Molecular biology laboratories incubate small reactions in disposable 0.2 ml PCR tubes. They already own dry block heaters and need an exchangeable heating block that holds a full run of 96 tubes at one temperature. Tubes arrive singly or in moulded strips of eight, filled with an eight-channel pipette. The heater supplies the heat, sensor, control and cut-out. Users change blocks cold, several times a week, and wipe up spills.

The block stands on the heater's flat plate in a bay 96 x 77 mm. The heater maker fixes the block's outline at 95 x 76 x 51 mm. Bay depth varies between heaters, up to 51 mm.

The tubes are 21 mm long with a 7.0 mm rim. The last 11 mm is a cone of 17 degrees included angle, 6.0 mm across at its top. Strips have a 9 mm pitch.

A small machine shop will make the block in batches of about 50. It has standard cutters only and no budget for dedicated tooling.

| Need | Target or limit |
|---|---|
| Load | 96 tubes, single or in strips of eight |
| Mass | 1.1 kg at most |
| Warm-up, 20 to 95 °C, on the heater's 165 W | 10 minutes at most |
| Spread between tubes at 60 °C | 0.5 K at most |
| Tube left above the block to grip | 7 mm at least |
| Pull to free one tube | 5 N at most |
| Temperature | Works to 120 °C; survives the 150 °C cut-out |
| Cleaning | Water, 70% ethanol, autoclave at 121 °C |
| Removal when cold | From any bay, up to 51 mm deep |
| Volume | 500 a year |
| Works cost | 75 dollars at most |

**Design reasoning**

**What the brief fixes**

The outline is given, so the free choices are the grid of wells, the shape of each well, the metal and the way it is cut. Mechanical loads are small: the block's own weight and a light push on each tube. The hard cases are fitting 96 tubes into 95 x 76 mm, and carrying heat evenly from the underside to every tube.

**Fitting 96 tubes on the top**

1. *Strips run across the 76 mm width.* Eight wells at 9 mm span 63 mm between outer centres, which leaves 6.5 mm from the last centre to each long side. Twelve such columns make 96.

2. *The columns stand 7.8 mm apart.* A 9 mm pitch both ways would suit whole plates, but twelve columns then need 99 mm between outer centres alone. Ten columns are the most that fit, for 80 tubes. Each well opens to 7.4 mm at the surface, so a 7.8 mm pitch leaves 0.4 mm of flat land between columns. It also leaves 0.4 mm between the end wells and the edge chamfer. At 7.9 mm the end wells would cut into that chamfer. Tube rims of 7.0 mm clear each other by 0.8 mm.

3. *The columns are not staggered.* Shifting every second column by 4.5 mm would give the rims more room. It would also leave only 0.05 mm of land beside the long-side chamfers, and the pipette would have to shift at every column. Either grid is the same after a half turn, so the block has no wrong way round.

**Getting heat to the tube**

4. *One solid piece.* A separate well plate on a base would let the wells be cut right through, but the joint costs heat flow. Air 0.02 mm thick over 95 x 76 mm adds 0.02 mm / (0.026 W/(m K) x 7,220 mm²) = 0.11 K/W, or 18 K at 165 W. The joint would also draw in spills.

5. *Aluminium 6061-T6.* The block holds about 345 cm³ of metal. In copper that is 345 x 8.96 = 3.1 kg, nearly three times the mass limit. In aluminium it is 345 x 2.70 = 931 g. This alloy conducts about 167 W/(m K), machines cleanly and anodises well.

6. *All the metal under the wells stays.* The wells end 15.5 mm down, leaving 35.5 mm of solid base to spread heat sideways. Pocketing the underside would save mass that the limit doesn't require, and would lose contact with the heater's plate.

7. *A conical seat, not a drilled hole.* A parallel 6.4 mm hole would leave (6.4 - 2.7) / 2 = 1.85 mm of air around the tube's tip. A 17 degree seat matches the tube, so the wall touches all round and the cone centres and stops it.

8. *A 6.4 mm mouth.* The tube's 6.0 mm shoulder comes to rest 1.8 mm below the top, so the full 11 mm of its cone sits in metal. The tip stops at 12.8 mm, and 21 - 12.8 = 8.2 mm of tube stays above for fingers.

9. *The seat runs on past the tip.* The cone continues to 13.5 mm, then come 0.7 mm of straight wall and a round floor of 1.25 mm radius. The tip hangs 2.7 mm above the floor, so the wall always bears first. A mouth cut 0.1 mm oversize lowers the tube by only 0.3 mm. The round floor has no corner to hold a spill and can be swabbed.

10. *A 0.5 mm lead-in at 45 degrees.* It guides a strip whose pitch is slightly out, and gives the coating a broken edge. At 0.7 mm the openings of neighbouring columns would meet.

**Handling, and what is left out**

11. *Plain sides, gripped by the top 10 mm.* Bare fingers can therefore lift the block from bays up to 51 - 10 = 41 mm deep. That is 10 mm short of the deepest bay. Rubber-tipped forceps in two wells would reach the rest, but a slip could drop 0.93 kg on a hand. The block therefore has an M3 thread at its centre for a screw-in lifting handle: the land between four wells is 4.5 mm across, which leaves (4.5 - 3) / 2 = 0.75 mm each side. The price is a threaded hole that traps spills, a loose handle to keep and some works cost.

12. *No thermometer hole.* The heater's sensor controls the temperature, so the brief doesn't need one.

**Making 500 a year with standard cutters**

Dedicated casting tools are excluded, and casting alloys generally conduct and anodise worse than this one. A tapered form reamer would be quick, but it is a dedicated tool. The cones are therefore milled.

- **Blank:** sawn from extruded flat bar, with 1 to 2 mm of stock on each face but the top, which has 5 mm for the vice to grip.
- **First set-up:** the underside, sides, and upright and lower chamfers. The underside gets a light finishing pass because it is the heat contact. Each 0.01 mm of mean air gap over its 94 x 75 mm adds 0.05 K/W, so its flatness is held within 0.05 mm and checked on the surface plate.
- **Second set-up:** the block is turned over in soft jaws on its parallel sides. The top is faced and chamfered, then all the wells and the centre thread are cut from one datum.
- **Wells:** drilled 4.2 mm, then 2.3 mm below that. Ball mills of 4 mm and 2.5 mm follow the cone in a continuous spiral. The smaller one sinks to form the floor, which sets the 1.25 mm radius. A 90 degree countersink cuts the lead-in.
- **Centre thread:** drilled 2.5 mm to a depth of 10 mm, then tapped M3 for 8 mm.
- **Seats:** polished with a felt bob shaped to the cone, to take off the crests left by the spiral so that tubes release easily.
- **Coat:** clear anodised 10 to 15 micrometres thick and sealed, against water and ethanol. All twelve outside edges have 0.5 mm chamfers so that the coat has no sharp edge to cover.
- **Inspection:** taper gauge, M3 thread gauge, surface plate and real tubes.

The lifting handle is the only ready-made part bought. It is to have an M3 stud 6 mm long and come loose in the box, but it isn't in the model yet.

**Putting it to use**

There is no assembly.

1. Wipe the underside and the heater's plate.
2. Lower the block into the bay. If the bay is deeper than 41 mm, use the handle, then unscrew it.
3. Put in the capped tubes or strips.
4. Switch on and let the temperature settle.

**Check against the brief**

| Target | Verdict |
|---|---|
| 96 tubes, single or in strips | Met for caps under 7.8 mm wide: twelve columns of eight at 9 mm |
| Outline and bay | Met: 95 x 76 x 51 mm, with 1 mm of total play each way; warming by 130 K lengthens the block by 0.3 mm |
| Mass, 1.1 kg | Met: 0.93 kg |
| Warm-up, 10 minutes | To be tested: 0.931 kg x 896 J/(kg K) x 75 K / 165 W = 6.3 minutes before losses |
| Spread, 0.5 K at 60 °C | To be tested: it depends on the heater's plate as well as on the block |
| 7 mm of tube to grip | Met: 8.2 mm |
| Pull, 5 N | To be tested: at a friction of 0.3, about a third of the push, so 0.3 N after a 1 N push |
| 120 °C working, 150 °C cut-out | Metal suitable; the coat is to be tested for crazing |
| Cleaning | To be tested on coated blocks, including autoclaving |
| Removal from any bay | Met in bays up to 41 mm deep, where bare fingers reach the sides; open from there to 51 mm until a handle for the centre thread is chosen and drawn |
| 500 a year | To be tested on the first batch: ten batches of 50, with no dedicated tooling |
| Cost, 75 dollars | Not costed; served by one piece, stock bar, two set-ups and standard cutters. Before release the shop has to quote for it, including the time to mill 96 cones, and the handle has to be priced |

**Why a thread and not forceps**

In deep bays forceps would hold by friction alone on walls leaning 8.5 degrees. The squeeze needed would be 9.1 N / (2 tan(31° - 8.5°)) = 11 N at a friction of 0.6, but 32 N at 0.3, so a wet well could let the block go. The thread holds without friction. If only half of a 2.5 mm cylinder along the 6 mm stud is counted as metal, the block's weight shears it by 9.1 N / (0.5 x π x 2.5 mm x 6 mm) = 0.4 N/mm², and this alloy bears about 200 N/mm².

Weak spots, which I accept except where one is left open:
- **Column pitch:** whole 96-well plates, strips of twelve and twelve-channel pipettes don't fit. Caps wider than 7.8 mm need every second column left empty, so the block would hold only 48 tubes. That stays open: the laboratories must say how wide their caps are, as the brief doesn't.
- **Temperature checks:** a 3 mm probe goes only about 12 mm into a well, so an independent reading is poor.
- **Coat:** bleach, strong alkali and abrasives spoil it.
- **Centre thread:** a wipe doesn't reach spills in it, so they have to be rinsed out.

design.py (build123d, millimetres) builds the pieces and their assembly, and ends with product, the parts list, where each made piece names the folder of its shop programs. Its other words: bodies: what moves as one, the first standing still; order: each copy with the way it comes from, and how far; part_of: the larger machine; yearly: how many are made in a year; spec: the ratings, loads, sizes and flows of such a product.

FILE: design.py
from math import radians, tan

from build123d import *


# Body: a standard heat block, for a dry block heater's bay that is 1 larger
LENGTH = 95
WIDTH = 76
HEIGHT = 51
EDGE_CHAMFER = 0.5

# Grid of wells, centred on the top
COLUMNS = 12
ROWS = 8
ROW_PITCH = 9  # standard pitch 9: each column takes a strip of eight tubes
COLUMN_PITCH = 7.8  # no standard pitch: clears tube rims of 7, but takes no undivided 96-well plate

# Well: the standard mouth and cone for a 0.2 ml PCR tube, run on past its tip to a round floor
MOUTH_D = 6.4
LEAD_IN = 0.5
WELL_DEPTH = 15.5
SEAT_ANGLE = 17  # included, as on the tube's cone
FLOOR_R = 1.25  # a full radius, with no corner to hold spills

# Handling: fingers pinch the sides above the bay's wall; in a deeper bay, a handle screws into the centre
THREAD_DRILL_D = 2.5  # tapping size for M3
THREAD_DRILL_DEPTH = 10  # tapped for the top 8
FINGER_BAND = 10
BAY_DEPTH = HEIGHT - FINGER_BAND  # the deepest bay for bare fingers

SEAT_SLOPE = tan(radians(SEAT_ANGLE / 2))
SEAT_DEPTH = LEAD_IN + (MOUTH_D / 2 - FLOOR_R) / SEAT_SLOPE
A1_X = -(COLUMNS - 1) * COLUMN_PITCH / 2  # well A1, at the back on the left
A1_Y = (ROWS - 1) * ROW_PITCH / 2


def well():
    """The room of one well, below its mouth: lead-in, conical seat and round floor."""
    with BuildPart() as room:
        with BuildSketch(Plane.XZ):
            with BuildLine():
                wall = Polyline(
                    (0, -WELL_DEPTH),
                    (0, 0),
                    (MOUTH_D / 2 + LEAD_IN, 0),
                    (MOUTH_D / 2, -LEAD_IN),
                    (FLOOR_R, -SEAT_DEPTH),
                    (FLOOR_R, FLOOR_R - WELL_DEPTH),
                )
                RadiusArc(wall @ 1, wall @ 0, FLOOR_R)
            make_face()
        revolve(axis=Axis.Z)
    return room.part


def make_block():
    """Solid block with chamfered edges; its flat underside takes the heater's heat."""
    with BuildPart() as block:
        with BuildSketch():
            Rectangle(LENGTH, WIDTH)
        extrude(amount=HEIGHT)
        chamfer(block.edges(), EDGE_CHAMFER)
        with Locations((0, 0, HEIGHT)), GridLocations(COLUMN_PITCH, ROW_PITCH, COLUMNS, ROWS):
            add(well(), mode=Mode.SUBTRACT)
        with Locations((0, 0, HEIGHT)):
            Hole(THREAD_DRILL_D / 2, depth=THREAD_DRILL_DEPTH)
    return block.part


if __name__ == "__main__":
    assembly = Compound(children=[
        Location((0, 0, 0)) * make_block(),  # Block-1
    ])

SIDE_GRIP = [0, -WIDTH / 2, HEIGHT - FINGER_BAND / 2]
HANDLE_GRIP = [0, 0, HEIGHT]  # the centre thread, between wells D6 and E7
A1_MOUTH = [A1_X, A1_Y, HEIGHT]
WEIGHT = 9.1  # newtons

product = {
    "name": "Heating block, 96 wells for 0.2 ml PCR tubes and strips",
    "yearly": 500,
    "part_of": "dry block heater",
    "pieces": {"Block": {"folder": "block", "material": "aluminium 6061-T6", "finish": "anodised aluminium"}},
    "bodies": {"block": ["Block-1"]},
    "order": [{"put": ["Block-1"]}],
    "spec": {
        "size": [LENGTH, WIDTH, HEIGHT],
        "grams": 930,
        "mates": [["Block-1", "heat block"], ["Block-1", "tube 0.2 hole"],
                  ["Block-1", "pitch 9"],  # only along each column of eight, not between columns
                  ["Block-1", "M3 thread"]],  # for the loose lifting handle
        "wetted": ["Block-1"],  # only by spills and cleaning; the sample stays in its tube
        "meets": ["water", "ethanol", "autoclave"],
        "range_c": [5, 150],  # what it bears: it works to 120, and the heater cuts out at 150
        "acts": [
            {"act": "lift the block into the heater", "mate": "block bay", "grip": "Block-1", "at": SIDE_GRIP,
             "by": ["weight"], "curve": [[0, WEIGHT], [BAY_DEPTH - 1, WEIGHT], [BAY_DEPTH, 0]], "source": "worked"},
            # The hand sets the push, taken as light; at a friction of 0.3 the pull is a third of it
            {"act": "tube into hole", "mate": "tube 0.2", "hold": "Block-1", "at": A1_MOUTH,
             "by": ["wedging in the seat"], "curve": [[0, 0], [12.7, 0], [12.8, 1]], "source": "worked"},
            {"act": "tube from hole", "mate": "tube 0.2", "hold": "Block-1", "at": A1_MOUTH,
             "by": ["wedging in the seat"], "curve": [[0, 0.3], [0.1, 0.01], [12.8, 0.01]], "source": "worked"},
            {"act": "press a strip of eight into a column", "mate": "tube 0.2", "hold": "Block-1", "at": A1_MOUTH,
             "by": ["wedging in eight seats"], "curve": [[0, 0], [12.7, 0], [12.8, 5]], "source": "worked"},
            {"act": "pull a strip of eight from its column", "mate": "tube 0.2", "hold": "Block-1", "at": A1_MOUTH,
             "by": ["wedging in eight seats"], "curve": [[0, 1.6], [0.1, 0.03], [12.8, 0.03]], "source": "worked"},
            {"act": "lift the cooled block out", "mate": "block bay", "grip": "Block-1", "at": SIDE_GRIP,
             "by": ["weight"], "curve": [[0, 0], [1, WEIGHT], [BAY_DEPTH, WEIGHT]], "source": "worked"},
            # The block hangs level from the handle, which is unscrewed again before tubes go in
            {"act": "lift the block from a full-depth bay with the screw-in handle", "mate": "block bay",
             "grip": "Block-1", "at": HANDLE_GRIP,
             "by": ["weight"], "curve": [[0, 0], [1, WEIGHT], [HEIGHT, WEIGHT]], "source": "worked"},
        ],
    },
}
